**Kick-off memo: guided linear actuator for our alignment and test stations**

We build and run these stations ourselves, and our own technicians repair them. We need a compact linear actuator: a stepper motor that drives a guided slide. We expect to use 2,000 a year.

**Work**
- 40 mm stroke, 30 mm/s, and 100 N of thrust at the front mount, up to 10 mm above or below the line of thrust.
- Carries 2 kg level on top, or 5 kg upright from the front. Either load is accelerated at 0.4 m/s².
- At most 0.005 mm per full step; repeats within ±0.01 mm.
- 10 million full cycles at rated thrust, always powered, in clean, dry rooms of up to 40 °C.

**Fit**
- Drawn in, at most 125 mm long, 50 mm wide and 75 mm high without the leads. At most 0.9 kg.
- The station's mounting plate is 5 mm thick. It has a 25 H7 bore, four holes for M4 screws on a 31 mm square, and a 16 mm slot from the bore up to its top edge, 28 mm above the bore's centre. The unit must go in and out with its load mount attached.
- Our tooling bolts on with four M4 screws at 24 x 19 mm on top, or two M4 screws 20 mm apart, one above the other, in front.
- The driver in the cabinet gives 24 V DC, five phases, 0.75 A a phase. The windings may take 6.2 W.
- The leads end in a six-way plug of 4.2 mm pitch.

**Upkeep**
- A technician must be able to change the winding without disturbing the guide's alignment.
- Running into either end of travel must not jam the slide.

The driver, limit sensors and emergency stop belong to the station.

**Design reasoning**

**What the load asks of screw and motor**

Lifting 5 kg and the slide's own 0.16 kg takes 51 N, but the rotor matters more. I estimate its inertia at 2.8 x 10⁻⁵ kg m². Through a 2 mm lead that acts like 280 kg, so 0.4 m/s² upward asks 51 + 285 x 0.4 = 165 N.

With 50 rotor teeth and five phases, a turn has 500 full steps. A 2 mm lead gives 0.004 mm a step and 900 rpm at 30 mm/s. A 5 mm lead would step 0.010 mm. A 1 mm lead doubles the thrust but makes the rotor act like 1,120 kg, which alone asks 448 N.

The thread is an 8 x 2 ball screw. At 90% efficiency, 100 N needs 100 x 2 / (2π x 0.9) = 35 N mm. A plain thread at about 37% needs 86 N mm, plus about 20 of drag. I estimate that the motor gives 84 N mm at 900 rpm, so the plain thread loses. The ball screw has (84 - 20) x 2π x 0.9 / 2 = 181 N at its disposal. The price is that a load can drive it backwards.

**The nut turns and the screw slides**

The usual row of motor, coupling and turning screw is too long: 40 mm of motor, 15 of coupling, 29.5 of nut, 40 of stroke and 5 for a far bearing make 129.5 mm. So the nut sits inside a hollow rotor and the screw slides through the motor. The body is then 86 mm long, and the whole unit 112.7 mm drawn in.

**Where the guide goes**

A screw that isn't held simply spins with its nut, so it needs a guide anyway. Ahead of the body, a 31.5 mm carriage and its stroke would make 157.5 mm. Beside it, the guide's 23 mm would make 65 mm of width. On top, it makes 65 mm of height, which fits.

The rail, 14 mm wide, lies on a 6061 base that is bolted and dowelled to the front housing alone. It clears the motor by 1 mm, so the stator can leave without touching the guide. Drawn in, the carriage's centre overhangs the pad by 32.5 mm. With I = 375 mm⁴ for the base alone, 20 N bends it 20 x 32.5³ / (3 x 69,000 x 375) = 0.009 mm.

**A tenth of a millimetre between the teeth**

The stator has ten poles of four teeth round a Ø26 rotor, with a 0.1 mm air gap. Centring it on the tie screws would leave 0.2 mm of play, twice the gap. Instead, the stack's corners are ground to Ø49.99 and sit in Ø50 H7 registers, in fingers on both end castings. The bearing seats are true to those registers within 0.02 mm.

The rotor has two cores of 16 sheets with a 1.5 mm magnet between them. Two pins line up the teeth, and the rear core is the same sheet turned over. Shaft and pins are austenitic stainless, because magnetic steel would short the magnet from core to core.

**Carrying thrust on a hollow shaft**

The ball nut's body is Ø18. A 20 mm bearing would leave 1 mm of shaft round it, and the lock nut's thread would take more than half of that. A 25 mm bore leaves 3.5 mm, hence two 6805 bearings.

A graded shim of about 0.1 mm between their outer rings preloads them back to back when the lock nut closes the inner rings. The front outer ring stands 2.45 mm out of the bracket, where it centres the housing, whose shoulder clamps both outer rings. A 6801 floats at the rear against a wave washer. The ball nut is screwed to the lock nut's ground face.

**Tying the screw to the carriage**

The table is an L of 6061: an 8 mm plate on the carriage and a 10 mm leg down to the screw. An upright slot holds two flats on the screw's tip, and an M4 screw clamps it there, up to 0.25 mm high or low.

The leg is only 15 mm wide. The heads of the mounting screws reach 0.5 mm past its rear face when the slide is in, and a full-width leg would hit them. With the leg in front and the plate above, the screw drops into the station's slot with the table on. The Ø15 collar passes the 16 mm slot.

**Ends of travel**

A stop that meets the turning nut could wedge like a tightened bolt, so neither stop turns. Inward, the collar, backed by the leg, meets a rubber ring. On bare metal I estimate 2 kN at full speed, near the screw's static limit. The ring should give 1 mm for every 115 N. The motor pushes on until the ring holds its 181 N, and the rotor's 0.13 J then takes that to about √(181² + 2 x 115,000 x 0.13) = 250 N, at 2.2 mm. It is 6 mm thick and let into the pilot, so it adds no length. Outward, a Ø5 pin in the table meets a hard rubber buffer in a groove of the base. At an estimated 300 N, the pin's bending stress is 300 x 10.5 / 12.3 = 256 MPa, which suits hardened steel.

**Shaping the pieces for 2,000 a year**

Bracket and rear cap have coil rooms, fingers and deep screw holes, so they are die-cast in A380 with draft, and only faces, seats, registers and threads are cut. The housing keeps one outline throughout: it is sawn from a hollow 6063 extrusion, then turned and drilled. The flange, base and table are milled from stock. Laminations are stamped, and their working diameters ground. The slot insulators are moulded in PA6-GF30. Bearings, ball screw, guide, magnet and small hardware are bought.

**Leads, assembly and a new winding**

Each phase is two opposite coils of 42 turns and 1.03 Ω, and a ring-shaped board joins the five phases into a pentagon. Five AWG26 leads pass through a rubber bushing to the plug; none moves with the slide.

The rotor goes into the bracket from the front, and the stator over it from the rear. The cap closes the motor, which is magnetised only then. Screw and nut follow as one unit, then housing, flange, guide and table.

For a new winding, the unit comes off its plate, and a 2.5 mm key reaches the tie screws through the flange's M4 holes. Cap, board and stator then come off to the rear.

**Check against the brief**

- **Stroke and speed:** 40 mm met. 30 mm/s rests on the estimated torque, to be tested.
- **Thrust:** 100 N at steady speed, to be tested with the motor. Starting against the full 100 N has to be gentler, about (181 - 100) / 280 = 0.29 m/s².
- **Thrust 10 mm off line:** missed. It makes 1 N m. The guide takes 0.5 in pitch, so the nut must take the rest, which shortens its life. A larger guide must take the full 1 N m; 10 mm of height is left.
- **Payloads at 0.4 m/s²:** to be tested; 165 N needed against 181. The 2 kg load's centre must stay within 0.5 / 19.6 = 25.5 mm of the carriage's centre, fore and aft, and the 5 kg load's within 0.25 / 49 = 5 mm of the screw's line, as the guide takes only 0.25 N m in yaw. The brief sets neither limit, so the buyer must agree to both or the larger guide must lift them.
- **Step:** met, 0.004 mm. **Repeatability:** to be tested.
- **Life:** to be tested. With the thrust in line, the screw's 1.3 kN rating gives (1,300 / 100)³ = 2,197 million turns, or 55 million cycles, but guide and grease are unproven.
- **Heat:** to be tested. With copper at 100 °C the windings make 6.1 W, and drag at full speed adds 0.02 x 94 = 1.9 W. Over the four sides at 10 W/m²K, 8.0 W gives 55 K, so about 95 °C in a 40 °C room, less what the mounting plate leads away. Iron loss comes on top and has to be added to this sum before release. The magnet is rated to 120 °C, but the case is too hot to touch and carries a hot-surface warning on both sides.
- **Size:** met as drawn, 112.7 x 43.6 x 65 mm. **Mass:** met as drawn, 0.8 kg. The larger guide must make do with the 12.3 mm of length, 6.4 of width, 10 of height and 0.1 kg that are left, which has to be worked out.
- **Plate, tooling and plug:** met as drawn. The Ø24.99 pilot enters the 25 H7 bore, the flange's M4 holes lie on a 31 mm square, and the 5 mm plate has 6.5 mm between pilot and leg. The table has M4 holes at 24 x 19 mm on top and 20 mm apart in front, and the plug has six ways at 4.2 mm.
- **Winding power:** not shown. The sum gives 6.1 W at 100 °C, but the limit of 6.2 W is reached at about 106 °C, and the case alone may be at 95. The copper's temperature must be worked out, then measured; if it is higher, the coils need fewer turns. The currents round the pentagon add up to zero, so at most four phases carry the full 0.75 A. With 45 turns a coil, that would make 4 x 0.75² x 2.2 = 4.95 W at 20 °C, but at 100 °C copper has 31% more resistance, which makes 6.5 W. So each coil has 42 turns, which gives 6.5 x 42 / 45 = 6.1 W. The price is thrust: 181 N instead of 198, which is close to the 165 N for the upright load.
- **Winding change:** met for access, missed for refitting. The rotor is magnetic by then, so the stator needs guiding past its teeth, with a tool that has to be worked out and tried.
- **No jam at the ends:** missed outward, to be tested inward. Inward, the 2.2 mm that the ring gives is only an estimate, and at 3 mm the stop pin would meet the end of its groove. Outward, the buffer's 300 N acts 25.5 mm above the screw and 11 mm to one side, which puts 7.7 N m in pitch and 3.3 in yaw on carriage and nut. The larger guide must be sized for this too. Both stops are for rare overruns, and the limit sensors must act first.

Three more weak spots are my own trade-offs. There is no brake, so an upright load may fall when power goes. A brake needs two leads and the plug has one free way, so the station must balance each upright load with a counterweight that pulls in line with the screw. The rear opening is unsealed, which suits only clean rooms. And with every size at its limit, I estimate the rotor 0.09 mm off centre in its 0.1 mm gap, so every motor is turned by hand once it is magnetised, to feel for rubbing. Whether magnetic pull can close the last 0.01 mm is still to be calculated; if it can, the registers need a closer fit.

The model that follows has neither the larger guide nor the tool for the stator. Both hold up its release, and so does the station's counterweight, which the buyer has yet to agree to. The counterweight comes first, because people could get hurt.

design.py (build123d, millimetres) builds the pieces and their assembly, and ends with product, the parts list, where each made piece names the folder of its shop programs. Its other words: bodies: what moves as one, the first standing still; joins: how the copies of a body hold; joints: a tree, each at 0 in the pose drawn; flexible: thin and springy; stops: copies that meet at the end of a range; couples: gears, screws, belts and cables; cables: drawn only; order: each copy with the way it comes from, and how far; show: about six seconds of the product at work; in_place: wound, tied or threaded where it sits; carries: the load of its use; yearly: how many are made in a year; spec: the ratings, loads, sizes and flows of such a product; drives: what moves each axis; tools: tool points with their payload; unit: two parts of one bought reducer or screw; tolerances: datums, sizes and fits that matter, by piece. Part 1 of 2:

FILE: design.py
"""Guided linear actuator, 42 mm frame: a five-phase stepper whose hollow rotor turns the nut of an 8 x 2 ball screw."""
import math

from build123d import *


# Threads and screws
M2_5, M3, M4 = 2.5, 3, 4
thread_pitch, tap_drill = {M2_5: 0.45, M3: 0.5, M4: 0.7}, {M2_5: 2.05, M3: 2.5, M4: 3.3}
nut_screw_length, base_screw_length, short_screw_length, tip_screw_length, end_screw_length = 8, 8, 6, 10, 8
lock_screw_length, brass_tip_d, brass_tip_length, collar_screw_length = 4, 2, 0.8, 3
dowel_d, dowel_drill, dowel_over, ream_spare = 2, 1.85, 0.01, 0.5  # m6 pins in H7 holes

# Body. Stations (_x) count from the rear face; round pieces are built along their own z.
frame, corner = 42, 2.5
axis_height = frame / 2
cap_length, bracket_length, housing_length, flange_thickness = 12.5, 30, 19, 7
sheet, stator_sheets = 0.5, 35
stack = sheet * stator_sheets  # stacked to this height within half a sheet: the count follows the strip's gauge
stator_x = cap_length
bracket_x = stator_x + stack
housing_x = bracket_x + bracket_length
flange_x = housing_x + housing_length
front_x = flange_x + flange_thickness
seam = 0.4  # stays open with the narrowest bearings too, so that the housing clamps their outer rings
lead_in = 0.3
draft, core_draft, finger_draft = 0.5, 2, 3
register_d, register_lead_in = 50, 0.5  # the fingers of both castings centre on the stator's corners
seat_position, bore_position = 0.02, 0.01  # how true the bearing seats and the stator's bore lie to their registers
finger_edge, cap_finger, bracket_finger = 15, 8, 8.5
finger_step, finger_root, finger_root_length = 0.2, 0.7, 1.5  # the fingers stand back at the die's parting line, and flare at their roots
tie_square, tie_hole_d, tie_length = 32, 3.4, 40
coil_room_d, room_fillet, pin_draft = 38.5, 0.8, 1

# Bearings
main_bore, main_d, main_width = 25, 37, 7  # 6805
rear_bore, rear_d, rear_width = 12, 21, 5  # 6801
main_ball_d, main_balls, rear_ball_d, rear_balls, shield = 3.5, 15, 2.4, 12, 0.4
main_x, rear_bearing_x = 48, 6
# The shim holds the outer rings apart while the lock nut closes the inner rings: a back-to-back pair with no end float.
shim, shim_d, shim_bore = 0.1, 36.9, 33.5  # picked in steps of 0.01 for 60 to 100 N of preload
shim_x = main_x + main_width - shim / 2
outer_ring_x = shim_x - main_width, shim_x + shim
main_journal, rear_journal = main_bore + 0.01, rear_bore + 0.01  # k6
abutment_d = 35  # largest shoulder for a 6805
wave_height, wave_squeeze, wave_strip, wave_d, wave_bore, waves = 1.5, 0.7, 0.2, 20.5, 17.5, 3  # 10 N on the rear bearing, 6 to 14 over the stack's tolerance

# Rear cap
opening_d, cap_edge, tie_mouth_d = 17, 0.5, 4.2
cap_wall, boss_d, tie_thread = 3, 24.6, 8
rear_seat_d = rear_d + 0.02  # the rear bearing floats
rear_seat_x, boss_x = rear_bearing_x - wave_height, rear_bearing_x + rear_width
notch_width, notch_x, notch_reach, dovetail = 12, 4.5, 2.5, 20

# Motor bracket
bracket_room = 7
tie_seat_x, tie_head_d = 41.5, 5.9
long_screw_y, long_screw_z, long_hole_d, long_length = 18, 10.5, 2.9, 30
long_thread, long_drill = 8.5, 10

# Front housing and flange: 42 mm frame face, four M4 on a 31 square round a 25 h7 pilot
nut_room_d, abutment_length, spigot_length, spigot_room = 36, 3, 2, 2.5
mount_square, key_way_d = 31, 4.5  # a key reaches the tie screws through the mounting holes
pilot_d, pilot_height = 24.99, 2
spigot_d, screw_way_d = 36.97, 9
head_notch_width, head_notch_depth = 5.5, 3.3

# Stator: ten poles of four teeth, shifted by a fifth of the tooth pitch from pole to pole
poles, rotor_teeth, pole_teeth = 10, 50, 4
pole_pitch, tooth_pitch = 360 / poles, 360 / rotor_teeth
rotor_d, air_gap, tooth_width, tooth_depth = 26, 0.1, 0.65, 0.5
stator_d, stator_bore = register_d - 0.01, rotor_d + 2 * air_gap  # g6 corners in H7 registers centre the air gap
neck, shoe_r, yoke_r = 2.8, 14.2, 18.7
liner, liner_play, liner_depth, liner_lip, liner_draft = 0.85, 0.03, 8.5, 3.5, 0.6
insulator_d, rim_height, rim_wall, cheek_height = 37.7, 4, 0.95, 3.2
lug_width, lug_angles = 1.6, (72, 144, 216, 288)
coil_r, coil_depth, coil_inside, coil_build = 15.3, 1.7, 2.5, 1.9
board_thickness, board_bore, cover_thickness, cover_bore = 1, 26, 0.5, 27
lug_notch_d, lug_notch_r = 3, 19.1
pad_r, pad_spread, pad_hole_d, lead_pad_r, lead_pitch = 16.2, 5, 0.8, 15.8, 1.8
board_x = stator_x - rim_height - board_thickness
node_angles = [pole_pitch * k for k in range(1, poles, 2)]  # the corners of the pentagon
wire_d, coil_wire_d, crossover_pitch, crossover_lift = 1.3, 0.22, 0.38, 0.9
lead_x = board_x - wire_d / 2
bushing_width, bushing_flange, bushing_squeeze = 16, 1.5, 1

# Rotor
core_sheets, magnet_thickness, magnet_d = 16, 1.5, 24  # each core is stacked to height like the stator
core_bore, core_press, bond_gap = 14, 0.03, 0.1
core_seat_d = core_bore + core_press
core_pin_circle, core_pin_length, magnet_hole_d = 19, 18, 2.2  # two non-magnetic pins line up the teeth of all sheets
witness_d, witness_angle = 1.5, 60  # shows which way up a sheet lies
shaft_x, shaft_bore, shaft_flats, shaft_flat_length = 5, 10.2, 24, 6
shaft_neck_d, shoulder_d, shoulder_x, shaft_end_x = 17, 28, 40, 69
shaft_pitch, thread_relief_d, thread_relief, relief_under, thread_chamfer = 1, 23.5, 2, 0.5, 0.7
nut_seat_d, nut_seat_x = 18, 42.5
lock_nut_x = main_x + 2 * main_width
relief_x = lock_nut_x - relief_under
shaft_thread_x = relief_x + thread_relief
lock_nut_d, lock_nut_length, lock_nose, lock_screw_at = 34, 8, 0.5, 5
lock_flats, lock_flat_length, lock_screw_angles = 30, 4.5, (90, 270)
nut_circle, nut_thread, nut_drill = 29.5, 5.3, 6.1

# Ball screw 8 x 2
screw_d, lead, stroke, overrun = 8, 2, 40, 0.5
groove_r, ball_circle = 0.8, 8.3
screw_x, tip_x, plain_x = -4.5, 96, 83
tip_flats, tip_length, end_thread = 6, 3, 10
grease_x, grease_width, grease_d = -0.5, 3.5, 8.6
nut_x, nut_flange_x, nut_flange = 44, lock_nut_x + lock_nut_length, 3.5
washer_d, washer_thickness, washer_hole_d = 9.6, 2, 4.1  # keeps the screw in its nut while the table is off; in use it touches nothing
end_head_d, end_head_height = 7.8, 1.7
collar_d, collar_bore, collar_length, collar_screw_at, collar_screw_angles = 15, 8.05, 6, 3, (45, 135)
collar_x = front_x + pilot_height + overrun  # inward, the collar stops on a rubber ring in the pilot, with the table's leg behind it

# Guide: LWLF14 miniature rail and its carriage
base_width, base_height, base_bevel, base_relief, rail_seat_depth = 37, 6.5, 3, 1, 0.5
base_length = front_x - 0.5  # short of the mounting face
pad_start, pad_end = housing_x + 0.5, flange_x
base_screws_x, base_screw_pitch, base_screw_span = 70, 9, 21
base_dowel_span, base_dowel_length, housing_dowel_depth, base_dowel_depth = 24, 6, 3.5, 3  # two dowels set the base in line with the bore
dowel_slot_width, dowel_slot_length = 2.02, 2.5  # the dowel on the label side stands in a slot of the base, which takes up the difference in span
m3_hole_d, m3_head_d, m3_head_depth = 3.4, 6, 3.2
rail_x, rail_length, rail_width, rail_height = 0.5, 84, 14, 5.5
rail_first_hole, rail_pitch, rail_hole_d, raceway_height, raceway_r, wire_groove = 10, 30, 3.5, 3.7, 0.75, 0.5
rail_seat_play, rail_foot_edge = 0.1, 0.1  # the seat's flank on the label side lines the rail up; the far flank stands clear
rail_seat_width, rail_seat_y = rail_width + rail_seat_play, rail_seat_play / 2
rail_z = frame + base_height - rail_seat_depth
rail_holes = [rail_first_hole + k * rail_pitch for k in range(3)]
carriage_x, carriage_width, carriage_length, carriage_body = 28, 25, 31.5, 22
carriage_top, carriage_gap, carriage_holes = 9, 2, (10, 19)
carriage_thread, carriage_drill = 3, 4  # the guide's own M3 x 3 in hardened steel

# Table: ties the screw's tip to the carriage, so that the screw can't spin; four M4 at 24 x 19 on top, two M4 20 apart in front
table_thickness, table_width, table_x, table_screw_grip = 8, 32, 2.5, 3.3
leg_thickness, leg_width, leg_drop, leg_root_r, table_fillet, table_chamfer = 10, 15, 15, 6.5, 3, 1
tip_slot, tip_slot_run, tip_slot_r = 6.04, 8, 10  # upright, so that the table is set to the screw's height
load_holes, front_load_pitch = (24, 19), 20
m4_hole_d, m4_head_d, m4_head_depth = 4.5, 8, 4.2
leg_x = collar_x + collar_length
tip_slot_depth = tip_x - leg_x
table_under = rail_z + carriage_top - axis_height
table_centre = carriage_x - leg_x

# Outward stop: a pin in the table runs in a groove behind the rail and meets a rubber buffer. Neither turns, so the motor always backs off.
# At 30 mm/s the buffer gives 3 mm and takes the rotor's 0.13 J with about 300 N; the end washer is then still 5 mm from the nut.
stop_x, stop_y, stop_pin_d, stop_pin_length, stop_hole_d = 7.5, 11, 5, 20, 4.98
groove_x, groove_width, groove_depth, buffer_length = 1.5, 6, 4, 9  # behind the pin there is room for the inward stop to give
buffer_x = stop_x + stop_pin_d / 2 + stroke + overrun
groove_end = buffer_x + buffer_length

# Inward stop: a rubber ring, flush with the pilot's face. At 30 mm/s it gives about 2.2 mm; the leg is then still 0.8 mm from the mounting plate.
stop_ring_d, stop_ring_bore, stop_ring_length = 18, 11, 6

# Labels
label_height, label_film = 32, 0.1
motor_label_x, motor_label_width, motor_label_r = 51, 15.5, 2
model_label_x, model_label_width, model_label_r = 69.5, 17.5, 1
warning_label_x, warning_label_width, warning_label_r = 36.75, 11, 1  # hot surface; one on each side

# Plug: Mini-Fit Jr receptacle, 2 x 3 at 4.2 pitch
plug_pitch, plug_width, plug_height, plug_body, plug_length, silo, plug_latch = 4.2, 13.8, 9.6, 11.6, 19.6, 3.7, 3.6
plug_socket = 5  # how far the leads reach in, to their contacts
plug_spot, plug_heading, plug_tilt = (48, -134.5), 40, 8
plug_rest = (plug_height / 2 + plug_latch) * math.cos(math.radians(plug_tilt))
sleeve_d, marker_d = 5, 3.3

ON_FLOOR = (Align.CENTER, Align.CENTER, Align.MIN)


def slope(degrees):
    return math.tan(math.radians(degrees))


def polar(r, degrees):
    return r * math.cos(math.radians(degrees)), r * math.sin(math.radians(degrees))


def grid(across, up):
    return [(a * across / 2, b * up / 2) for a, b in ((1, 1), (-1, 1), (-1, -1), (1, -1))]


tie_spots = grid(tie_square, tie_square)
mount_spots = grid(mount_square, mount_square)
long_spots = grid(2 * long_screw_y, 2 * long_screw_z)
nut_spots = [polar(nut_circle / 2, 45 + 90 * k) for k in range(4)]
base_spots = [(base_screws_x + x, y) for x, y in grid(base_screw_pitch, base_screw_span)]
dowel_spots = [(base_screws_x, side * base_dowel_span / 2) for side in (1, -1)]
round_dowel_spot, slot_dowel_spot = dowel_spots
core_pin_spots = [(side * core_pin_circle / 2, 0) for side in (1, -1)]
witness_spot = polar(core_pin_circle / 2, witness_angle)
pole_angles = [pole_pitch * (k + 0.5) for k in range(poles)]
lead_offsets = [lead_pitch * k for k in range(-2, 3)]


def frame_outline():
    with BuildSketch() as outline:
        Rectangle(frame, frame)
        chamfer(outline.vertices(), corner)
    return outline.sketch


def turned(profile):
    """A body of revolution about z, from (diameter, z) corners."""
    with BuildPart() as body:
        with BuildSketch(Plane.XZ):
            Polygon(*[(d / 2, z) for d, z in profile], align=None)
        revolve(axis=Axis.Z)
    return body.part


def cored(d, start, end, angle=core_draft):
    """What a core pin leaves: d across at start, narrowing toward end."""
    return turned([(0, start), (d, start), (d - 2 * abs(end - start) * slope(angle), end), (0, end)])


def drilled(d, top, thread, depth):
    """A blind tapped hole that runs down from top."""
    core_d = tap_drill[d]
    return turned([(0, top), (d, top), (d, top - thread), (core_d, top - thread), (core_d, top - depth), (0, top - depth - core_d / 2 * slope(20))])


def dowel_hole(depth):
    """A blind reamed hole that runs down from z = 0."""
    floor = -depth - ream_spare
    return turned([(0, 0), (dowel_d + 2 * lead_in, 0), (dowel_d, -lead_in), (dowel_d, -depth), (dowel_drill, -depth), (dowel_drill, floor), (0, floor - dowel_drill / 2 * slope(20))])


def fingers(z, length):
    """The four corner fingers of a casting, before they are bored; a negative length points down."""
    def section(height, flare=0):
        inner, outer = finger_edge - flare + abs(height) * slope(finger_draft), frame / 2 - finger_step - abs(height) * slope(draft)
        cut = outer - corner + abs(height) * slope(draft) * (2 - math.sqrt(2))
        with BuildSketch(Plane.XY.offset(z + height)) as face:
            Polygon((inner, inner), (outer, inner), (outer, cut), (cut, outer), (inner, outer), align=None)
        return face.sketch

    with BuildPart() as finger:
        loft([section(0, finger_root), section(math.copysign(finger_root_length, length)), section(length)], ruled=True)
    with BuildPart() as four:
        with PolarLocations(0, 4):
            add(finger.part)
    return four.part


def register(z, length):
    """The bore in the fingers, with its lead-in at their tips."""
    tip, c = z + length, register_lead_in
    return turned([(0, z), (register_d, z), (register_d, tip - math.copysign(c, length)), (register_d + 2 * c, tip), (0, tip)])


def cap_outside():
    with BuildPart() as body:
        with BuildSketch(Plane.XY.offset(cap_length)):
            add(frame_outline())
        extrude(amount=-cap_length, taper=draft)
        fillet(body.edges().group_by(Axis.Z)[0], cap_edge)
        add(turned([(0, 0), (opening_d + 2 * cap_edge, 0), (opening_d, cap_edge), (0, cap_edge)]), mode=Mode.SUBTRACT)
        with Locations(*tie_spots):
            add(turned([(0, 0), (tie_mouth_d, 0), (2, tie_mouth_d / 2 - 1), (0, tie_mouth_d / 2 - 1)]), mode=Mode.SUBTRACT)
    return body.part


def lead_notch(top):
    """A dovetail through the cap's wall, wider inside, so that a pull on the leads can't draw the bushing out."""
    inner, outer = coil_room_d / 2 - notch_reach, frame / 2 + notch_reach
    with BuildPart() as notch:
        for z in (notch_x, top):
            half = notch_width / 2 + (z - notch_x) * slope(core_draft)
            with BuildSketch(Plane.XY.offset(z)):
                Polygon(*[(x, side * (half + (frame / 2 - x) * slope(dovetail))) for x, side in ((inner, -1), (outer, -1), (outer, 1), (inner, 1))], align=None)
        loft(ruled=True)
    return notch.part


def cap_rooms(top):
    """What the core forms in the rear cap, from top down: coil room, lead notch, rear opening and the leads of the tie holes."""
    over, lean = top - cap_length, slope(core_draft)
    with BuildPart() as rooms:
        add(cored(coil_room_d + 2 * over * lean, top, cap_wall))
        add(cored(boss_d + 2 * (boss_x - cap_wall) * lean, cap_wall, boss_x), mode=Mode.SUBTRACT)
        fillet(rooms.edges().group_by(Axis.Z)[0], room_fillet)
        add(cored(opening_d + 2 * (boss_x - cap_edge) * lean, boss_x, cap_edge))
        add(lead_notch(top))
        with Locations(*tie_spots):
            add(cored(tie_hole_d + 2 * (top - tie_thread) * lean, top, tie_thread))
    return rooms.part


def make_rear_cap():
    with BuildPart() as cap:
        add(fingers(cap_length, cap_finger))
        add(register(cap_length, cap_finger), mode=Mode.SUBTRACT)
        add(cap_outside())
        add(cap_rooms(cap_length), mode=Mode.SUBTRACT)
        add(turned([(0, rear_seat_x), (rear_seat_d, rear_seat_x), (rear_seat_d, boss_x - lead_in), (rear_seat_d + 2 * lead_in, boss_x), (0, boss_x)]), mode=Mode.SUBTRACT)
        with Locations(*tie_spots):
            Cylinder(M3 / 2, tie_thread, align=ON_FLOOR, mode=Mode.SUBTRACT)
    return cap.part


def bracket_outside():
    with BuildPart() as body:
        extrude(frame_outline(), amount=bracket_length - seam, taper=draft)
    return body.part


def bracket_rear_rooms(bottom):
    """What the rear die half forms in the bracket, from bottom up: the coil room and the tie holes."""
    with BuildPart() as rooms:
        add(cored(coil_room_d - 2 * bottom * slope(core_draft), bottom, bracket_room))
        fillet(rooms.edges().group_by(Axis.Z)[-1], room_fillet)
        with Locations(*tie_spots):
            seat = tie_seat_x - bracket_x
            add(cored(tie_hole_d + 2 * (seat - bottom) * slope(pin_draft), bottom, seat, pin_draft))
    return rooms.part


def bracket_front_rooms():
    """What the front die half forms in the bracket: the bore behind the bearings and the wells of the tie screws."""
    top, seat = bracket_length - seam, tie_seat_x - bracket_x
    with BuildPart() as rooms:
        add(cored(abutment_d + 2 * (top + bracket_x - main_x) * slope(pin_draft), top, bracket_room, pin_draft))
        with Locations(*tie_spots):
            add(cored(tie_head_d + 2 * (top - seat) * slope(pin_draft), top, seat, pin_draft))
    return rooms.part


def make_motor_bracket():
    top, shoulder = bracket_length - seam, outer_ring_x[0] - bracket_x
    with BuildPart() as bracket:
        add(fingers(0, -bracket_finger))
        add(register(0, -bracket_finger), mode=Mode.SUBTRACT)
        add(bracket_outside())
        add(bracket_rear_rooms(0), mode=Mode.SUBTRACT)
        add(bracket_front_rooms(), mode=Mode.SUBTRACT)
        add(turned([(0, shoulder), (main_d, shoulder), (main_d, top - lead_in), (main_d + 2 * lead_in, top), (0, top)]), mode=Mode.SUBTRACT)
        with Locations(*long_spots):
            add(drilled(M2_5, top, long_thread, long_drill), mode=Mode.SUBTRACT)
    return bracket.part


housing_shoulder = outer_ring_x[1] + main_width - housing_x
housing_bore = [(main_d + 2 * lead_in, 0), (main_d, lead_in), (main_d, housing_shoulder), (abutment_d, housing_shoulder),
                (abutment_d, housing_shoulder + abutment_length), (nut_room_d, housing_shoulder + abutment_length),
                (nut_room_d, housing_length - spigot_room), (main_d, housing_length - spigot_room),
                (main_d, housing_length - lead_in), (main_d + 2 * lead_in, housing_length)]


def make_front_housing():
    with BuildPart() as housing:
        extrude(frame_outline(), amount=housing_length)
        add(turned([(0, 0), *housing_bore, (0, housing_length)]), mode=Mode.SUBTRACT)
        with Locations(*long_spots):
            Hole(long_hole_d / 2)
        with Locations(*mount_spots):
            Hole(key_way_d / 2)
        with BuildSketch(Plane.XZ.offset(-frame / 2)):
            with Locations(*[(y, x - housing_x) for x, y in base_spots]):
                Circle(M3 / 2)
        extrude(amount=frame / 4, mode=Mode.SUBTRACT)
        with Locations(*[Pos(y, frame / 2, x - housing_x) * Rot(-90, 0, 0) for x, y in dowel_spots]):
            add(dowel_hole(housing_dowel_depth), mode=Mode.SUBTRACT)
    return housing.part


def make_front_flange():
    top = flange_thickness + pilot_height
    with BuildPart() as flange:
        extrude(frame_outline(), amount=flange_thickness)
        add(turned([(0, -spigot_length), (spigot_d - 2 * lead_in, -spigot_length), (spigot_d, lead_in - spigot_length), (spigot_d, 0), (0, 0)]))
        add(turned([(0, flange_thickness), (pilot_d, flange_thickness), (pilot_d, top - lead_in), (pilot_d - 2 * lead_in, top), (0, top)]))
        with Locations((0, 0, top)):
            CounterBoreHole(screw_way_d / 2, stop_ring_d / 2, stop_ring_length)
        chamfer(flange.faces().sort_by(Axis.Z)[-1].inner_wires()[0].edges(), lead_in)
        with Locations(*mount_spots):
            Hole(M4 / 2)
        with Locations(*long_spots):
            Hole(long_hole_d / 2)
        with BuildSketch(Plane.XY.offset(flange_thickness)):
            with GridLocations(2 * long_screw_y + head_notch_width, 2 * long_screw_z, 2, 2):
                SlotCenterToCenter(head_notch_width, head_notch_width)
        extrude(amount=-head_notch_depth, mode=Mode.SUBTRACT)
    return flange.part


def in_slot(along, across, side):
    """A point given along and across the pole on one side (1 or -1) of the slot that lies on +x."""
    a = math.radians(pole_pitch / 2)
    return along * math.cos(a) + across * math.sin(a), side * (along * math.sin(a) - across * math.cos(a))


def slot_wall(inset, lip):
    """The corners of a slot's wall, set in by inset, from the lip of one pole shoe round to the other."""
    side = [(shoe_r + inset, lip), (shoe_r + inset, neck / 2 + inset), (math.sqrt((yoke_r - inset) ** 2 - (neck / 2 + inset) ** 2), neck / 2 + inset)]
    return [in_slot(*p, -1) for p in side] + [(yoke_r - inset, 0)] + [in_slot(*p, 1) for p in reversed(side)]


def slot_face(inset):
    with BuildSketch() as face:
        with BuildLine():
            corners = slot_wall(inset, liner_lip)
            Polyline(*corners[:3])
            ThreePointArc(*corners[2:5])
            Polyline(*corners[4:], corners[0])
        make_face()
    return face.sketch


def stator_teeth():
    """The angle of each stator tooth, pole by pole."""
    return [[angle + tooth_pitch * ((k % 5 - 2) / 5 + t - (pole_teeth - 1) / 2) for t in range(pole_teeth)] for k, angle in enumerate(pole_angles)]


def stator_gaps():
    """The gaps between the stator's teeth as (from angle, to angle, outer radius): shallow within a pole, open between poles."""
    half = math.degrees(tooth_width / stator_bore)
    teeth = [a for pole in stator_teeth() for a in pole]
    return [(a + half, b - half, stator_bore / 2 + tooth_depth if (k + 1) % pole_teeth else shoe_r + 1) for k, (a, b) in enumerate(zip(teeth, teeth[1:] + [teeth[0] + 360]))]


def make_stator_lamination():
    """The tie screws pass through open slots in the corners."""
    with BuildPart() as lamination:
        with BuildSketch():
            Rectangle(frame, frame)
            Circle(stator_d / 2, mode=Mode.INTERSECT)
            for x, y in tie_spots:
                SlotCenterPoint((math.copysign(frame / 2, x), math.copysign(frame / 2, y)), (x, y), tie_hole_d, mode=Mode.SUBTRACT)
            Circle(stator_bore / 2, mode=Mode.SUBTRACT)
            with PolarLocations(0, poles):
                add(slot_face(0), mode=Mode.SUBTRACT)
            for a, b, r in stator_gaps():
                Polygon(polar(rotor_d / 2, a), polar(r, a), polar(r, b), polar(rotor_d / 2, b), align=None, mode=Mode.SUBTRACT)
        extrude(amount=sheet)
    return lamination.part


def rotor_gap():
    """The gap after the rotor tooth that lies on +x."""
    half = math.degrees(tooth_width / rotor_d)
    return [polar(rotor_d / 2 + 0.1, half), polar(rotor_d / 2 - tooth_depth, half + 0.3), polar(rotor_d / 2 - tooth_depth, tooth_pitch - half - 0.3), polar(rotor_d / 2 + 0.1, tooth_pitch - half)]


def make_rotor_lamination():
    """The teeth stand a quarter pitch off the pin holes: turned over on the same pins, the sheet serves the other core."""
    with BuildPart() as lamination:
        with BuildSketch():
            Circle(rotor_d / 2)
            with PolarLocations(0, rotor_teeth, tooth_pitch / 4):
                Polygon(*rotor_gap()[::-1], align=None, mode=Mode.SUBTRACT)
        extrude(amount=sheet)
        Hole(core_bore / 2)
        with Locations(*core_pin_spots):
            Hole(dowel_d / 2)
        with Locations(witness_spot):
            Hole(witness_d / 2)
    return lamination.part


def make_slot_insulator():
    """An end plate with rim and cheeks on z = 0, and a liner that hangs into each slot."""
    lean = liner_depth * slope(liner_draft)
    inside = liner_play + liner + 2 * lean

    def section(z, outer, inner, lip):
        with BuildSketch(Plane.XY.offset(z)) as face:
            with BuildLine():
                walls = slot_wall(outer, lip), slot_wall(inner, lip)
                for corners in walls:
                    Polyline(*corners[:3])
                    ThreePointArc(*corners[2:5])
                    Polyline(*corners[4:])
                Line(walls[0][0], walls[1][0])
                Line(walls[0][-1], walls[1][-1])
            make_face()
        return face.sketch

    with BuildPart() as sleeve:
        loft([section(0, liner_play, inside, liner_lip), section(-liner_depth, liner_play + lean, inside - lean, liner_lip - lean)], ruled=True)
    with BuildPart() as cheek:
        with BuildSketch(Plane.XY.offset(liner)):
            with Locations((shoe_r + (liner_play + inside) / 2, 0)):
                Rectangle(inside - liner_play, 2 * liner_lip)
        extrude(amount=cheek_height - liner, taper=pin_draft)
    with BuildPart() as insulator:
        with BuildSketch():
            Circle(insulator_d / 2)
            RegularPolygon(shoe_r + liner_play, poles, major_radius=False, mode=Mode.SUBTRACT)
            with PolarLocations(0, poles):
                add(slot_face(inside), mode=Mode.SUBTRACT)
                Polygon(*[in_slot(r, liner_lip, s) for r, s in ((shoe_r, -1), (shoe_r + inside, -1), (shoe_r + inside, 1), (shoe_r, 1))], align=None, mode=Mode.SUBTRACT)
        extrude(amount=liner)
        rim_bore, narrowing = insulator_d - 2 * rim_wall, 2 * (rim_height - liner) * slope(pin_draft)
        add(turned([(rim_bore, liner), (insulator_d, liner), (insulator_d - narrowing, rim_height), (rim_bore + narrowing, rim_height)]))
        with BuildSketch(Plane.XY.offset(rim_height)):
            with Locations(*[Rot(0, 0, a) * Pos(insulator_d / 2 - rim_wall / 2, 0) for a in lug_angles]):
                Rectangle(rim_wall, lug_width)
            Circle(insulator_d / 2 - narrowing / 2, mode=Mode.INTERSECT)
            Circle(rim_bore / 2 + narrowing / 2, mode=Mode.SUBTRACT)
        extrude(amount=board_thickness)
        with PolarLocations(0, poles):
            add(sleeve.part)
        with PolarLocations(0, poles, pole_pitch / 2):
            add(cheek.part)
    return insulator.part


def make_coil():
    """Wound on the pole that lies on +x; z = 0 is the middle of the stack."""
    with BuildPart() as coil:
        with BuildSketch(Plane.YZ.offset(coil_r)):
            RectangleRounded(2 * (coil_inside + coil_build), stack + 2 * (liner + coil_build), coil_build)
            Rectangle(2 * coil_inside, stack + 2 * liner, mode=Mode.SUBTRACT)
        extrude(amount=coil_depth)
    return coil.part


def notched_ring(bore):
    with BuildSketch() as ring:
        Circle(insulator_d / 2)
        Circle(bore / 2, mode=Mode.SUBTRACT)
        with Locations(*[polar(lug_notch_r, a) for a in lug_angles]):
            Circle(lug_notch_d / 2, mode=Mode.SUBTRACT)
    return ring.sketch


coil_pads = [polar(pad_r, a + side * pad_spread) for a in node_angles for side in (-1, 1)]
lead_pads = [(lead_pad_r, y) for y in lead_offsets]


def make_connection_board():
    with BuildPart() as board:
        extrude(notched_ring(board_bore), amount=board_thickness)
        with Locations(*coil_pads, *lead_pads):
            Hole(pad_hole_d / 2)
    return board.part


def make_coil_cover():
    with BuildPart() as cover:
        extrude(notched_ring(cover_bore), amount=cover_thickness)
    return cover.part


def make_lead_bushing():
    """Built in the rear cap's coordinates, at its free height: the stator squeezes it, so that it grips the leads."""
    top = cap_length + bushing_squeeze
    with BuildPart() as bushing:
        add(lead_notch(top))
        split(bisect_by=Plane.YZ.offset(frame / 2), keep=Keep.BOTTOM)
        Cylinder(coil_room_d / 2, top, align=ON_FLOOR, mode=Mode.SUBTRACT)
        with Locations((frame / 2, 0, notch_x)):
            Box(bushing_flange, bushing_width, top - notch_x, align=(Align.MIN, Align.CENTER, Align.MIN))
        with BuildSketch(Plane.YZ):
            with Locations(*[(y, lead_x) for y in lead_offsets]):
                Circle(wire_d / 2)
        extrude(amount=frame, mode=Mode.SUBTRACT)
    return bushing.part


def spanner_flats(across, z):
    """What is cut away on both sides of x, at the height z."""
    with BuildSketch(Plane.XY.offset(z)) as sides:
        Rectangle(2 * across, across)
        Rectangle(across, across, mode=Mode.SUBTRACT)
    return sides.sketch


def make_rotor_shaft():
    """z is the station. The ball nut sits in the wide end; the screw passes through. Two flats hold it while the lock nut is tightened."""
    c = lead_in
    with BuildPart() as shaft:
        add(turned([(shaft_bore + 2 * c, shaft_x), (rear_journal - 2 * c, shaft_x), (rear_journal, shaft_x + c), (rear_journal, boss_x), (core_seat_d - c, boss_x), (core_seat_d, boss_x + c / 2),
                    (core_seat_d, bracket_x), (shaft_neck_d, bracket_x), (shaft_neck_d, shoulder_x), (shoulder_d - 2 * c, shoulder_x), (shoulder_d, shoulder_x + c),
                    (shoulder_d, main_x), (main_journal, main_x), (main_journal, relief_x), (thread_relief_d, relief_x),
                    (thread_relief_d, shaft_thread_x), (main_bore, shaft_thread_x), (main_bore, shaft_end_x - thread_chamfer), (main_bore - 2 * thread_chamfer, shaft_end_x),
                    (nut_seat_d + 2 * c, shaft_end_x), (nut_seat_d, shaft_end_x - c), (nut_seat_d, nut_seat_x),
                    (shaft_bore, nut_seat_x), (shaft_bore, shaft_x + c)]))
        extrude(spanner_flats(shaft_flats, shoulder_x), amount=shaft_flat_length, mode=Mode.SUBTRACT)
    return shaft.part


def make_lock_nut():
    """M25 x 1. Its nose bears on the inner ring alone; its ground front face carries the ball nut. Two opposite brass-tipped screws lock it."""
    c, t, top = lead_in, lock_nut_d, lock_nut_length
    with BuildPart() as nut:
        add(turned([(main_bore, 0), (shoulder_d, 0), (shoulder_d, lock_nose), (t - 2 * c, lock_nose), (t, lock_nose + c), (t, top - c), (t - 2 * c, top), (main_bore, top)]))
        with Locations(*nut_spots):
            add(drilled(M2_5, top, nut_thread, nut_drill), mode=Mode.SUBTRACT)
        extrude(spanner_flats(lock_flats, top), amount=-lock_flat_length, mode=Mode.SUBTRACT)
        with Locations(*[Rot(0, 0, a) * Pos(0, 0, lock_screw_at) * Rot(0, 90, 0) for a in lock_screw_angles]):
            Cylinder(M3 / 2, t, align=ON_FLOOR, mode=Mode.SUBTRACT)
    return nut.part


def make_set_collar():
    c, bore = lead_in, collar_bore
    with BuildPart() as collar:
        add(turned([(bore + 2 * c, 0), (collar_d - 2 * c, 0), (collar_d, c), (collar_d, collar_length - c), (collar_d - 2 * c, collar_length),
                    (bore + 2 * c, collar_length), (bore, collar_length - c), (bore, c)]))
        with Locations(*[Rot(0, 0, a) * Pos(0, 0, collar_screw_at) * Rot(0, 90, 0) for a in collar_screw_angles]):
            Cylinder(M3 / 2, collar_d, align=ON_FLOOR, mode=Mode.SUBTRACT)
    return collar.part


def make_end_washer():
    c = lead_in
    with BuildPart() as washer:
        add(turned([(washer_hole_d, 0), (washer_d, 0), (washer_d, washer_thickness - c), (washer_d - 2 * c, washer_thickness), (washer_hole_d, washer_thickness)]))
    return washer.part


def base_section(under=0, over=0):
    half, top = base_width / 2, base_height
    side = [(half, -under), (half, top - base_bevel), (half - base_bevel - over, top + over)]
    return side + [(-y, z) for y, z in reversed(side)]


def make_guide_base():
    """x is the station; the pad lies on z = 0."""
    seat = base_height - rail_seat_depth
    with BuildPart() as base:
        with BuildSketch(Plane.YZ):
            Polygon(*base_section(), align=None)
        extrude(amount=base_length)
        with BuildSketch(Plane.YZ):
            with Locations((rail_seat_y, base_height)):
                Rectangle(rail_seat_width, 2 * rail_seat_depth)
        extrude(amount=base_length, mode=Mode.SUBTRACT)
        for start, end in ((0, pad_start), (pad_end, base_length)):
            with Locations((start, 0, 0)):
                Box(end - start, base_width, base_relief, align=(Align.MIN, Align.CENTER, Align.MIN), mode=Mode.SUBTRACT)
        with Locations(*[(x, y, base_height) for x, y in base_spots]):
            CounterBoreHole(m3_hole_d / 2, m3_head_d / 2, m3_head_depth)
        with Locations(*[(rail_x + x, 0, seat) for x in rail_holes]):
            Hole(M3 / 2)
        with Locations(*[Pos(*spot) * Rot(180, 0, 0) for spot in dowel_spots]):
            add(dowel_hole(base_dowel_depth), mode=Mode.SUBTRACT)
        with BuildSketch():
            with Locations(slot_dowel_spot):
                SlotOverall(dowel_slot_length, dowel_slot_width, rotation=90)
        extrude(amount=base_dowel_depth, mode=Mode.SUBTRACT)
        with BuildSketch():
            with Locations(slot_dowel_spot):
                SlotOverall(dowel_slot_length + 2 * lead_in, dowel_slot_width + 2 * lead_in, rotation=90)
        extrude(amount=lead_in, taper=45, mode=Mode.SUBTRACT)
        with BuildSketch(Plane.XY.offset(base_height)):
            with Locations(((groove_x + groove_end) / 2, stop_y)):
                SlotOverall(groove_end - groove_x, groove_width)
        extrude(amount=-groove_depth, mode=Mode.SUBTRACT)
    return base.part


def make_stop_buffer():
    """90 Shore A. It fills the groove's front end; the stop pin meets it at x = 0."""
    with BuildPart() as buffer:
        with BuildSketch():
            SlotOverall(2 * buffer_length, groove_width)
            split(bisect_by=Plane.YZ)
        extrude(amount=groove_depth)
    return buffer.part


def make_stop_ring():
    """70 Shore A. It fills the pocket in the pilot; its bore leaves it room to bulge."""
    return ring(stop_ring_bore, stop_ring_d, stop_ring_length)


table_top = table_under + table_thickness
table_rear, stop_spot = table_x - leg_x, (stop_x - leg_x, stop_y)
table_screw_seat = table_under + table_screw_grip
table_screw_spots = [(table_centre + x, y) for x, y in grid(*carriage_holes)]
table_load_spots = [(table_centre + x, y) for x, y in grid(*load_holes)]


def make_table():
    """The origin lies on the screw's axis, in the rear face of the leg."""
    with BuildPart() as table:
        with BuildSketch(Plane.XZ) as side:
            Polygon((0, -leg_drop), (leg_thickness, -leg_drop), (leg_thickness, table_top), (table_rear, table_top), (table_rear, table_under), (0, table_under), align=None)
            fillet(side.vertices().filter_by(lambda v: abs(v.X) + abs(v.Y - table_under) < 1e-6), leg_root_r)
            chamfer(side.vertices().group_by(Axis.X)[-1], table_chamfer)
        extrude(amount=table_width / 2, both=True)
        with BuildSketch(Plane.XZ):
            with Locations((tip_slot_depth - tip_slot_r, 0)):
                SlotCenterToCenter(tip_slot_run, 2 * tip_slot_r, rotation=90)
        extrude(amount=tip_slot / 2, both=True, mode=Mode.SUBTRACT)
        with BuildSketch(Plane.YZ):
            with Locations((leg_width / 2, table_under)):
                RectangleRounded(table_width, 2 * table_under, table_fillet, align=(Align.MIN, Align.MAX))
            mirror(about=Plane.YZ)
        extrude(amount=leg_thickness, both=True, mode=Mode.SUBTRACT)
        with Locations(*[(x, y, table_top) for x, y in table_screw_spots]):
            CounterBoreHole(m3_hole_d / 2, m3_head_d / 2, table_top - table_screw_seat)
        with Locations((*stop_spot, table_top)):
            CounterSinkHole(stop_hole_d / 2, stop_hole_d / 2 + lead_in, counter_sink_angle=90)
        with Locations(*[(x, y, table_top) for x, y in table_load_spots]):
            Hole(M4 / 2)
        with Locations(Plane.YZ.offset(leg_thickness)):
            CounterBoreHole(m4_hole_d / 2, m4_head_d / 2, m4_head_depth, depth=leg_thickness)
            with GridLocations(0, front_load_pitch, 1, 2):
                Hole(M4 / 2, leg_thickness)
    return table.part


def label(width, radius):
    with BuildPart() as film:
        with BuildSketch():
            RectangleRounded(width, label_height, radius)
        extrude(amount=label_film)
    return film.part


def make_motor_label():
    return label(motor_label_width, motor_label_r)


def make_model_label():
    return label(model_label_width, model_label_r)


def make_warning_label():
    return label(warning_label_width, warning_label_r)


# Bought parts
def make_ball_screw():
    """Right-hand, with both ends machined by its supplier; z is the station when it is drawn in."""
    start = screw_x - lead
    with BuildPart() as turn:
        with BuildLine() as path:
            Helix(lead, lead, ball_circle / 2)
        with BuildSketch(Plane.XZ):
            with Locations((ball_circle / 2, 0)):
                Circle(groove_r)
        sweep(path=path.line, is_frenet=True)
    with BuildPart() as screw:
        add(turned([(0, screw_x), (screw_d - 2 * lead_in, screw_x), (screw_d, screw_x + lead_in), (screw_d, tip_x - lead_in), (screw_d - 2 * lead_in, tip_x), (0, tip_x)]))
        for k in range(int((plain_x - start) / lead)):
            with Locations((0, 0, start + k * lead)):
                add(turn.part, mode=Mode.SUBTRACT)
        with BuildSketch(Plane.XZ):
            flat, root = tip_flats / 2, tip_x - tip_length
            Polygon((flat, root), (screw_d, root), (screw_d, tip_x), (flat - lead_in, tip_x), (flat, tip_x - lead_in), align=None)
            mirror(about=Plane.YZ)
        extrude(amount=screw_d, both=True, mode=Mode.SUBTRACT)
        with Locations((0, 0, screw_x), (0, 0, tip_x - end_thread)):
            Cylinder(M4 / 2, end_thread, align=ON_FLOOR, mode=Mode.SUBTRACT)
    return screw.part


def make_ball_nut():
    """Made to order, to suit the rotor shaft; z is the station."""
    c, body_d, bore, front = lead_in, nut_seat_d - 0.02, screw_d + 0.1, nut_flange_x + nut_flange
    with BuildPart() as nut:
        add(turned([(bore, nut_x), (body_d - 2 * c, nut_x), (body_d, nut_x + c), (body_d, nut_flange_x), (lock_nut_d, nut_flange_x), (lock_nut_d, front - c), (lock_nut_d - 2 * c, front), (bore, front)]))
        with Locations(*[(x, y, front) for x, y in nut_spots]):
            Hole(long_hole_d / 2, nut_flange)
    return nut.part


def make_grease_bead():
    # The grease that the nut wipes to the end of its run; it also fills the groove and the nut
    with BuildPart() as bead:
        add(ring(screw_d, grease_d, grease_width))
        fillet(bead.edges().filter_by(GeomType.CIRCLE).group_by(SortBy.RADIUS)[-1], 0.25)
    return bead.part


def ring(bore, outside, width):
    with BuildPart() as part:
        with BuildSketch():
            Circle(outside / 2)
            Circle(bore / 2, mode=Mode.SUBTRACT)
        extrude(amount=width)
    return part.part


def inner_ring(bore, outside, width, ball_d, balls):
    """With the balls that run on it."""
    middle = (bore + outside) / 2
    with BuildPart() as part:
        add(ring(bore, middle - 0.6 * ball_d, width))
        chamfer(part.edges().filter_by(GeomType.CIRCLE).group_by(SortBy.RADIUS)[0], lead_in)
        with Locations((0, 0, width / 2)):
            Torus(middle / 2, ball_d / 2 - 0.1, mode=Mode.SUBTRACT)
            with PolarLocations(middle / 2, balls):
                Sphere(ball_d / 2)
    return part.part


def outer_ring(bore, outside, width, ball_d, play=0.02):
    """With its raceway and two shields."""
    middle = (bore + outside) / 2
    with BuildPart() as part:
        add(ring(middle - 0.6 * ball_d + 0.5, outside, width))
        chamfer(part.edges().filter_by(GeomType.CIRCLE).group_by(SortBy.RADIUS)[-1], lead_in)
        with Locations((0, 0, width / 2)):
            Cylinder(middle / 2 + 0.3 * ball_d, width - 2 * shield, mode=Mode.SUBTRACT)
            Torus(middle / 2, ball_d / 2 + play, mode=Mode.SUBTRACT)
    return part.part


def make_main_inner_ring():
    return inner_ring(main_bore, main_d, main_width, main_ball_d, main_balls)


def make_main_outer_ring():
    return outer_ring(main_bore, main_d, main_width, main_ball_d, shim / 2)


def make_rear_inner_ring():
    return inner_ring(rear_bore, rear_d, rear_width, rear_ball_d, rear_balls)


def make_rear_outer_ring():
    return outer_ring(rear_bore, rear_d, rear_width, rear_ball_d)


def make_ring_magnet():
    with BuildPart() as magnet:
        add(ring(core_bore + bond_gap, magnet_d, magnet_thickness))
        with Locations(*core_pin_spots):
            Hole(magnet_hole_d / 2)
    return magnet.part


def make_preload_shim():
    return ring(shim_bore, shim_d, shim)


def make_wave_washer():
    """Drawn at its free height, which is wave_squeeze more than its room."""
    swing = (wave_height + wave_squeeze - wave_strip) / 2
    rims = [Edge.make_spline([Vector(*polar(d / 2, a), swing * (1 + math.cos(math.radians(waves * a)))) for a in range(0, 360, 15)], periodic=True) for d in (wave_bore, wave_d)]
    with BuildPart() as washer:
        add(Solid.extrude(Face.make_surface_from_curves(*rims), (0, 0, wave_strip)))
    return washer.part


def make_rail():
    with BuildPart() as rail:
        with BuildSketch(Plane.YZ) as section:
            Rectangle(rail_width, rail_height, align=(Align.CENTER, Align.MIN))
            chamfer(section.vertices().group_by(Axis.Y)[-1], lead_in)
            chamfer(section.vertices().group_by(Axis.Y)[0], rail_foot_edge)
            with Locations((rail_width / 2, raceway_height), (-rail_width / 2, raceway_height)):
                Circle(raceway_r, mode=Mode.SUBTRACT)
                Rectangle(2 * (raceway_r + wire_groove), wire_groove, mode=Mode.SUBTRACT)
        extrude(amount=rail_length)
        with Locations(*[(x, 0, rail_height) for x in rail_holes]):
            CounterBoreHole(rail_hole_d / 2, m3_head_d / 2, m3_head_depth)
    return rail.part


def carriage_section(inset, play):
    """Across the rail, with z = 0 at the rail's foot."""
    with BuildSketch(Plane.YZ) as section:
        with Locations((0, carriage_gap)):
            Rectangle(carriage_width - 2 * inset, carriage_top - carriage_gap - inset, align=(Align.CENTER, Align.MIN))
        chamfer(section.vertices(), lead_in)
        Rectangle(rail_width + 2 * play, 2 * (rail_height + play), mode=Mode.SUBTRACT)
        with Locations((rail_width / 2, raceway_height), (-rail_width / 2, raceway_height)):
            Circle(raceway_r - play)
    return section.sketch


def make_carriage():
    with BuildPart() as carriage:
        extrude(carriage_section(0, 0.03), amount=carriage_body / 2, both=True)
        with Locations(*grid(*carriage_holes)):
            add(drilled(M3, carriage_top, carriage_thread, carriage_drill), mode=Mode.SUBTRACT)
    return carriage.part


def make_carriage_end():
    with BuildPart() as end:
        extrude(carriage_section(0.3, 0.1), amount=(carriage_length - carriage_body) / 2)
    return end.part


def make_plug():
    """The leads enter at x = 0; the latch is underneath."""
    rows = [(y, z) for z in (plug_pitch / 2, -plug_pitch / 2) for y in (plug_pitch, 0, -plug_pitch)]
    floor = -plug_height / 2
    with BuildPart() as plug:
        with BuildSketch(Plane.YZ):
            RectangleRounded(plug_width, plug_height, 0.4)
        extrude(amount=plug_body)
        with BuildSketch(Plane.YZ):
            RectangleRounded(plug_width + 2, plug_height, 0.4)
        extrude(amount=1.5)
        for k, spot in enumerate(rows):
            with BuildSketch(Plane.YZ.offset(plug_body)) as key:
                with Locations(spot):
                    Rectangle(silo, silo)
                if k in (1, 2, 3):
                    chamfer(key.vertices().group_by(Axis.Y)[-1], 0.9)
            extrude(amount=plug_length - plug_body)
        with BuildSketch(Plane.XZ):
            Polygon((0, floor - plug_latch), (1, floor - plug_latch), (5, floor - 2.4), (15, floor - 2.4), (16, floor - 0.4), (14.5, floor - 0.4), (14.5, floor - 1.4),
                    (9, floor - 1.4), (9, floor), (7.5, floor), (7.5, floor - 1.4), (4.5, floor - 1.4), (0, floor - 2.6), align=None)
        extrude(amount=plug_pitch / 2, both=True)
        for x, size, depth in ((0, 3.5, plug_socket), (plug_length, 2.2, -6)):
            with BuildSketch(Plane.YZ.offset(x)):
                with Locations(*rows):
                    Rectangle(size, size)
            extrude(amount=depth, mode=Mode.SUBTRACT)
    return plug.part


def shank(d, length):
    return turned([(0, -length), (0.76 * d, -length), (d, 0.12 * d - length), (d, 0), (0, 0)])


def socket_screw(d, length):
    """ISO 4762."""
    head, key = {M2_5: (4.5, 2), M3: (5.5, 2.5), M4: (7, 3)}[d]
    with BuildPart() as screw:
        add(shank(d, length))
        add(turned([(0, 0), (head, 0), (head, 0.9 * d), (0.9 * head, d), (0, d)]))
        with BuildSketch(Plane.XY.offset(d)):
            RegularPolygon(key / 2, 6, major_radius=False)
        extrude(amount=-0.55 * d, mode=Mode.SUBTRACT)
    return screw.part


def cross_screw(d, length, head, height):
    """Pan or binding head with a cross recess."""
    with BuildPart() as screw:
        add(shank(d, length))
        with BuildSketch(Plane.XZ):
            with BuildLine():
                Polyline((0, height), (0, 0), (head / 2, 0), (head / 2, 0.45 * height))
                TangentArc((0, height), (head / 2, 0.45 * height), tangent=(1, 0))
            make_face()
        revolve(axis=Axis.Z)
        for plane in (Plane.XZ, Plane.YZ):
            with BuildSketch(plane):
                Polygon((-0.3 * head, height), (-0.1 * head, height - d / 2), (0.1 * head, height - d / 2), (0.3 * head, height), align=None)
            extrude(amount=0.11 * d, both=True, mode=Mode.SUBTRACT)
    return screw.part


def dowel(d, length):
    """Parallel pin, m6."""
    with BuildPart() as pin:
        Cylinder((d + dowel_over) / 2, length, align=ON_FLOOR)
        chamfer(pin.edges().filter_by(GeomType.CIRCLE), d / 10)
    return pin.part


def set_screw(d, length, tip=0):
    """ISO 4026, or with a brass tip of that length."""
    with BuildPart() as screw:
        add(shank(d, length - tip))
        if tip:
            with Locations((0, 0, -length)):
                Cylinder(brass_tip_d / 2, tip, align=ON_FLOOR)
        with BuildSketch():
            RegularPolygon(d / 4, 6, major_radius=False)
        extrude(amount=-d / 2, mode=Mode.SUBTRACT)
    return screw.part


# Places
def on_axis(x, turn=0):
    """Puts a piece's z along the screw's axis, with its origin at station x."""
    return Pos(x, 0, axis_height) * Location(Plane.YZ) * Rot(0, 0, turn)

OVER = Rot(180, 0, 0)
OUTWARD = Rot(0, 90, 0)
core_length = core_sheets * sheet
magnet_x = stator_x + core_length
plug_place = Pos(*plug_spot, plug_rest) * Rot(0, 0, plug_heading) * Rot(0, -plug_tilt, 0)

if __name__ == "__main__":
    stator_sheet, rotor_sheet, insulator, coil = make_stator_lamination(), make_rotor_lamination(), make_slot_insulator(), make_coil()
    main_inner, main_outer, carriage_end = make_main_inner_ring(), make_main_outer_ring(), make_carriage_end()
    tie_screw, long_screw, nut_screw = socket_screw(M3, tie_length), cross_screw(M2_5, long_length, 5, 2.1), socket_screw(M2_5, nut_screw_length)
    base_screw, short_screw, collar_screw = socket_screw(M3, base_screw_length), socket_screw(M3, short_screw_length), set_screw(M3, collar_screw_length)
    lock_screw, core_pin, base_dowel = set_screw(M3, lock_screw_length, brass_tip_length), dowel(dowel_d, core_pin_length), dowel(dowel_d, base_dowel_length)
    table_place = Pos(leg_x, 0, axis_height)
    assembly = Compound(children=[
        on_axis(bracket_x) * make_motor_bracket(),  # Motor bracket-1
        on_axis(0) * make_rear_cap(),  # Rear cap-1
        on_axis(housing_x) * make_front_housing(),  # Front housing-1
        on_axis(flange_x) * make_front_flange(),  # Front flange-1
        *[on_axis(stator_x + k * sheet) * stator_sheet for k in range(stator_sheets)],  # Stator lamination
        on_axis(stator_x) * OVER * insulator,  # Slot insulator-1
        on_axis(bracket_x) * insulator,  # Slot insulator-2
        *[on_axis(stator_x + stack / 2, a) * coil for a in pole_angles],  # Coil
        on_axis(board_x) * make_connection_board(),  # Connection board-1
        on_axis(bracket_x + rim_height) * make_coil_cover(),  # Coil cover-1
        on_axis(0) * make_lead_bushing(),  # Lead bushing-1
        *[on_axis(tie_seat_x) * Pos(*spot) * tie_screw for spot in tie_spots],  # Tie screw
        *[on_axis(front_x - head_notch_depth) * Pos(*spot) * long_screw for spot in long_spots],  # Flange screw
        on_axis(0) * make_rotor_shaft(),  # Rotor shaft-1
        *[on_axis(bracket_x - (k + 1) * sheet) * rotor_sheet for k in range(core_sheets)],  # Rotor lamination
        on_axis(magnet_x) * make_ring_magnet(),  # Rotor magnet-1
        *[on_axis(magnet_x - k * sheet) * OVER * rotor_sheet for k in range(core_sheets)],  # Rotor lamination
        *[on_axis(bracket_x - core_pin_length) * Pos(*spot) * core_pin for spot in core_pin_spots],  # Core pin
        *[on_axis(main_x + k * main_width) * main_inner for k in range(2)],  # Main inner ring
        *[on_axis(x) * main_outer for x in outer_ring_x],  # Main outer ring
        on_axis(shim_x) * make_preload_shim(),  # Preload shim-1
        on_axis(rear_bearing_x) * make_rear_inner_ring(),  # Rear inner ring-1
        on_axis(rear_bearing_x) * make_rear_outer_ring(),  # Rear outer ring-1
        on_axis(rear_seat_x - wave_squeeze / 2) * make_wave_washer(),  # Wave washer-1
        on_axis(lock_nut_x) * make_lock_nut(),  # Lock nut-1
        *[on_axis(lock_nut_x + lock_screw_at, a) * OUTWARD * Pos(0, 0, main_bore / 2 + lock_screw_length) * lock_screw for a in lock_screw_angles],  # Lock nut set screw
        on_axis(0) * make_ball_nut(),  # Ball nut-1
        *[on_axis(nut_flange_x + nut_flange) * Pos(*spot) * nut_screw for spot in nut_spots],  # Nut screw
        on_axis(0) * make_ball_screw(),  # Ball screw-1
        on_axis(grease_x) * make_grease_bead(),  # Grease bead-1
        on_axis(screw_x) * OVER * make_end_washer(),  # End washer-1
        on_axis(screw_x - washer_thickness) * OVER * cross_screw(M4, end_screw_length, end_head_d, end_head_height),  # End screw-1
        on_axis(front_x + pilot_height - stop_ring_length) * make_stop_ring(),  # Stop ring-1
        on_axis(collar_x) * make_set_collar(),  # Set collar-1
        *[on_axis(collar_x + collar_screw_at, a) * OUTWARD * Pos(0, 0, screw_d / 2 + collar_screw_length) * collar_screw for a in collar_screw_angles],  # Collar set screw
        Pos(0, 0, frame) * make_guide_base(),  # Guide base-1
        *[Pos(*spot, frame - housing_dowel_depth) * base_dowel for spot in dowel_spots],  # Base dowel
        Pos(buffer_x, stop_y, frame + base_height - groove_depth) * make_stop_buffer(),  # Stop buffer-1
        *[Pos(*spot, frame + base_height - m3_head_depth) * base_screw for spot in base_spots],  # Base screw
        Pos(rail_x, 0, rail_z) * make_rail(),  # Rail-1
        *[Pos(rail_x + x, 0, rail_z + rail_height - m3_head_depth) * short_screw for x in rail_holes[1:]],  # Rail screw
        Pos(carriage_x, 0, rail_z) * make_carriage(),  # Carriage-1
        *[Pos(carriage_x, 0, rail_z) * Rot(0, 0, a) * Pos(carriage_body / 2, 0) * carriage_end for a in (0, 180)],  # Carriage end
        table_place * make_table(),  # Table-1
        table_place * Pos(*stop_spot, table_top - stop_pin_length) * dowel(stop_pin_d, stop_pin_length),  # Stop pin-1
        *[table_place * Pos(*spot, table_screw_seat) * short_screw for spot in table_screw_spots],  # Table screw
        on_axis(leg_x + leg_thickness - m4_head_depth) * socket_screw(M4, tip_screw_length),  # Tip screw-1
        Pos(bracket_x, -frame / 2, axis_height) * Rot(0, 0, draft) * Pos(motor_label_x - bracket_x, 0) * Rot(90, 0, 0) * make_motor_label(),  # Motor label-1
        Pos(model_label_x, -frame / 2, axis_height) * Rot(90, 0, 0) * make_model_label(),  # Model label-1
        *[Pos(bracket_x, side * frame / 2, axis_height) * Rot(0, 0, -side * draft) * Pos(warning_label_x - bracket_x, 0) * Rot(-side * 90, 0, 0) * make_warning_label() for side in (-1, 1)],  # Warning label
        plug_place * make_plug(),  # Plug-1
    ])


# Wiring
def run(points, d, finish):
    """A cable on the frame through the points; at each it is tangent to the circle through that point and its neighbours."""
    points = [Vector(*p) for p in points]
    steps = [(b - a) / (b - a).length ** 2 for a, b in zip(points, points[1:])]
    ways = [steps[0], *[a + b for a, b in zip(steps, steps[1:])], steps[-1]]
    return {"d": d, "finish": finish, "through": [["frame", [round(v, 2) for v in p], [round(v, 3) for v in way.normalized()]] for p, way in zip(points, ways)]}


def inside(x, spot):
    return x, spot[0], axis_height + spot[1]


def at_plug(x, y, z):
    return tuple((plug_place * Pos(x, y, z)).position)


sleeve_path = [(-1.5, 26.5, 18), (-5.5, 22, 17), (-11, 16, 16.5), (-20, 5.5, 16), (-29, -2.5, 15), (-44, -12, 13.5), (-57, -21.5, 12), (-65, -33, 10), (-72.5, -47.5, 8), (-77, -63, 5.5), (-70.5, -78.5, 3.5),
               (-62.5, -91.5, 2.8), (-54, -102.5, 2.8), (-42.5, -115, 2.8), (-30, -127.5, 2.8), (-18.5, -136, 2.8), (-9.5, -140.5, 3.5), (-2.5, -142.3, 4.9), (2, -142.7, 6)]
lead_turn = 135  # degrees by which the leads turn back toward the sleeve
# Each lead: its colour, its place (across, up) in the sleeve, the mouth of its marker sleeve, and its cavity (column, row) in the plug
leads = [("#2a46b4 plastic", (-1.1, 0.35), (20.5, -136.3, 9.2), (1, 1)),  # blue
         ("#3f9c50 plastic", (0.7, -0.95), (22, -136.8, 6), (0, -1)),  # green
         ("#d42a48 plastic", (0, 1.15), (23, -138, 12.4), (0, 1)),  # red
         ("black plastic", (-0.7, -0.95), (23.5, -140.2, 6), (-1, -1)),
         ("#f0702a plastic", (1.1, 0.35), (22, -139.7, 9.2), (-1, 1))]  # orange


def lead_wire(k):
    """From its pad straight through the bushing, round a loop into the sleeve, and on through its marker to the plug."""
    colour, (across, up), _, (column, row) = leads[k]
    straight = [inside(lead_x, (r, lead_offsets[k])) for r in (lead_pad_r, coil_room_d / 2, frame / 2 + bushing_flange)]
    sleeved = [Vector(*p) + Vector(way[1], -way[0]) * across + Vector(0, 0, up) for _, p, way in run(sleeve_path, sleeve_d, SLEEVE)["through"]]
    mouth, level = sleeved[0], straight[0][2]
    radius = (lead_x - mouth.X) / (1 - polar(1, lead_turn)[0])
    centre = Vector(lead_x - radius, mouth.Y - polar(radius, lead_turn)[1])
    loop = [centre + Vector(*polar(radius, f * lead_turn), level + (mouth.Z - level) * f * f * (2 - f)) for f in (0.2, 0.45, 0.7)]
    return run([*straight, *loop, *sleeved, *marker_path(k), at_plug(plug_socket, column * plug_pitch, row * plug_pitch / 2)], wire_d, colour)


def marker_path(k):
    mouth, (column, row) = leads[k][2:]
    end = Vector(*at_plug(-1, column * plug_pitch, row * plug_pitch / 2))
    return [Vector(*mouth) + (end - Vector(*mouth)) * f for f in (0, 0.25, 0.75, 1)]


coil_end_x = stator_x - liner - coil_build
coil_ends = [run([inside(board_x + board_thickness, pad), inside(coil_end_x + 0.4, pad)], coil_wire_d, "copper") for pad in coil_pads]
crossovers = []
for k in range(poles // 2):
    over_x, r = bracket_x + liner + coil_build, coil_r + coil_wire_d / 2 + crossover_pitch * k
    arc = [inside(over_x + crossover_lift, polar(r, pole_angles[k] + a)) for a in range(15, 180, 15)]
    crossovers.append(run([inside(over_x, polar(r, pole_angles[k])), *arc, inside(over_x, polar(r, pole_angles[k] + 180))], coil_wire_d, "copper"))


def copies(name, count):
    return [f"{name}-{k + 1}" for k in range(count)]


def one_by_one(names, way, travel):
    return [{"put": [name], "from": way, "travel": travel} for name in names]


def thread(d, pitch, start, end, male=False):
    return {"male": male, "d": d, "pitch": pitch, "from": list(start), "to": list(end)}


def band(d, z, size, **more):
    """The tolerance of a diameter on the piece's axis."""
    return {"at": [0, 0, z], "d": d, "size": size, **more}


FRONT, REAR, TOP, LEAD_SIDE, LABEL_SIDE = [1, 0, 0], [-1, 0, 0], [0, 0, 1], [0, 1, 0], [0, -1, 0]
PAINT, SLEEVE = "#35373d paint", "#2c2d2e rubber"
SCREW_SET, GUIDE_SET = "ground ball screw 8 x 2 with flanged nut, 1.3 kN", "miniature linear guide LWLF14, rail 84 with one carriage"
MAIN_BEARING, REAR_BEARING = "shielded ball bearing 6805ZZ, 25 x 37 x 7", "shielded ball bearing 6801ZZ, 12 x 21 x 5"
stator_stack, rotor_stack, coils = copies("Stator lamination", stator_sheets), copies("Rotor lamination", 2 * core_sheets), copies("Coil", poles)
core_pins, base_dowels, lock_screws = copies("Core pin", 2), copies("Base dowel", 2), copies("Lock nut set screw", 2)
carriage_parts = ["Carriage-1", *copies("Carriage end", 2)]

product = {
    "name": "Compact guided ball screw actuator, 42 mm frame, 40 mm stroke",
    "yearly": 2000,
    "pieces": {
        "Motor bracket": {"folder": "motor_bracket", "material": "aluminium A380", "finish": PAINT},
        "Rear cap": {"folder": "rear_cap", "material": "aluminium A380", "finish": PAINT},
        "Front housing": {"folder": "front_housing", "material": "aluminium 6063-T6", "finish": PAINT},
        "Front flange": {"folder": "front_flange", "material": "aluminium 6061-T6", "finish": PAINT},
        "Stator lamination": {"folder": "stator_lamination", "material": "electrical steel M400-50A", "finish": "#262626 paint"},  # only the outside of the bonded stack is lacquered
        "Rotor lamination": {"folder": "rotor_lamination", "material": "electrical steel M400-50A", "finish": "steel"},
        "Slot insulator": {"folder": "slot_insulator", "material": "PA6-GF30", "finish": "white plastic"},
        "Connection board": {"folder": "connection_board", "material": "FR4", "finish": "green plastic"},
        "Coil cover": {"folder": "coil_cover", "material": "PET", "finish": "white plastic"},
        "Lead bushing": {"folder": "lead_bushing", "material": "rubber CR", "finish": "black rubber"},
        "Rotor shaft": {"folder": "rotor_shaft", "material": "stainless steel 303", "finish": "stainless steel",
                        "threads": [thread(main_bore, shaft_pitch, (0, 0, shaft_end_x), (0, 0, shaft_thread_x), male=True)]},
        "Lock nut": {"folder": "lock_nut", "material": "free-cutting steel 11SMnPb30", "finish": "blackened steel",
                     "threads": [thread(main_bore, shaft_pitch, (0, 0, 0), (0, 0, lock_nut_length))]},
        "Set collar": {"folder": "set_collar", "material": "stainless steel 303", "finish": "stainless steel"},
        "End washer": {"folder": "end_washer", "material": "free-cutting steel 11SMnPb30", "finish": "nickel"},
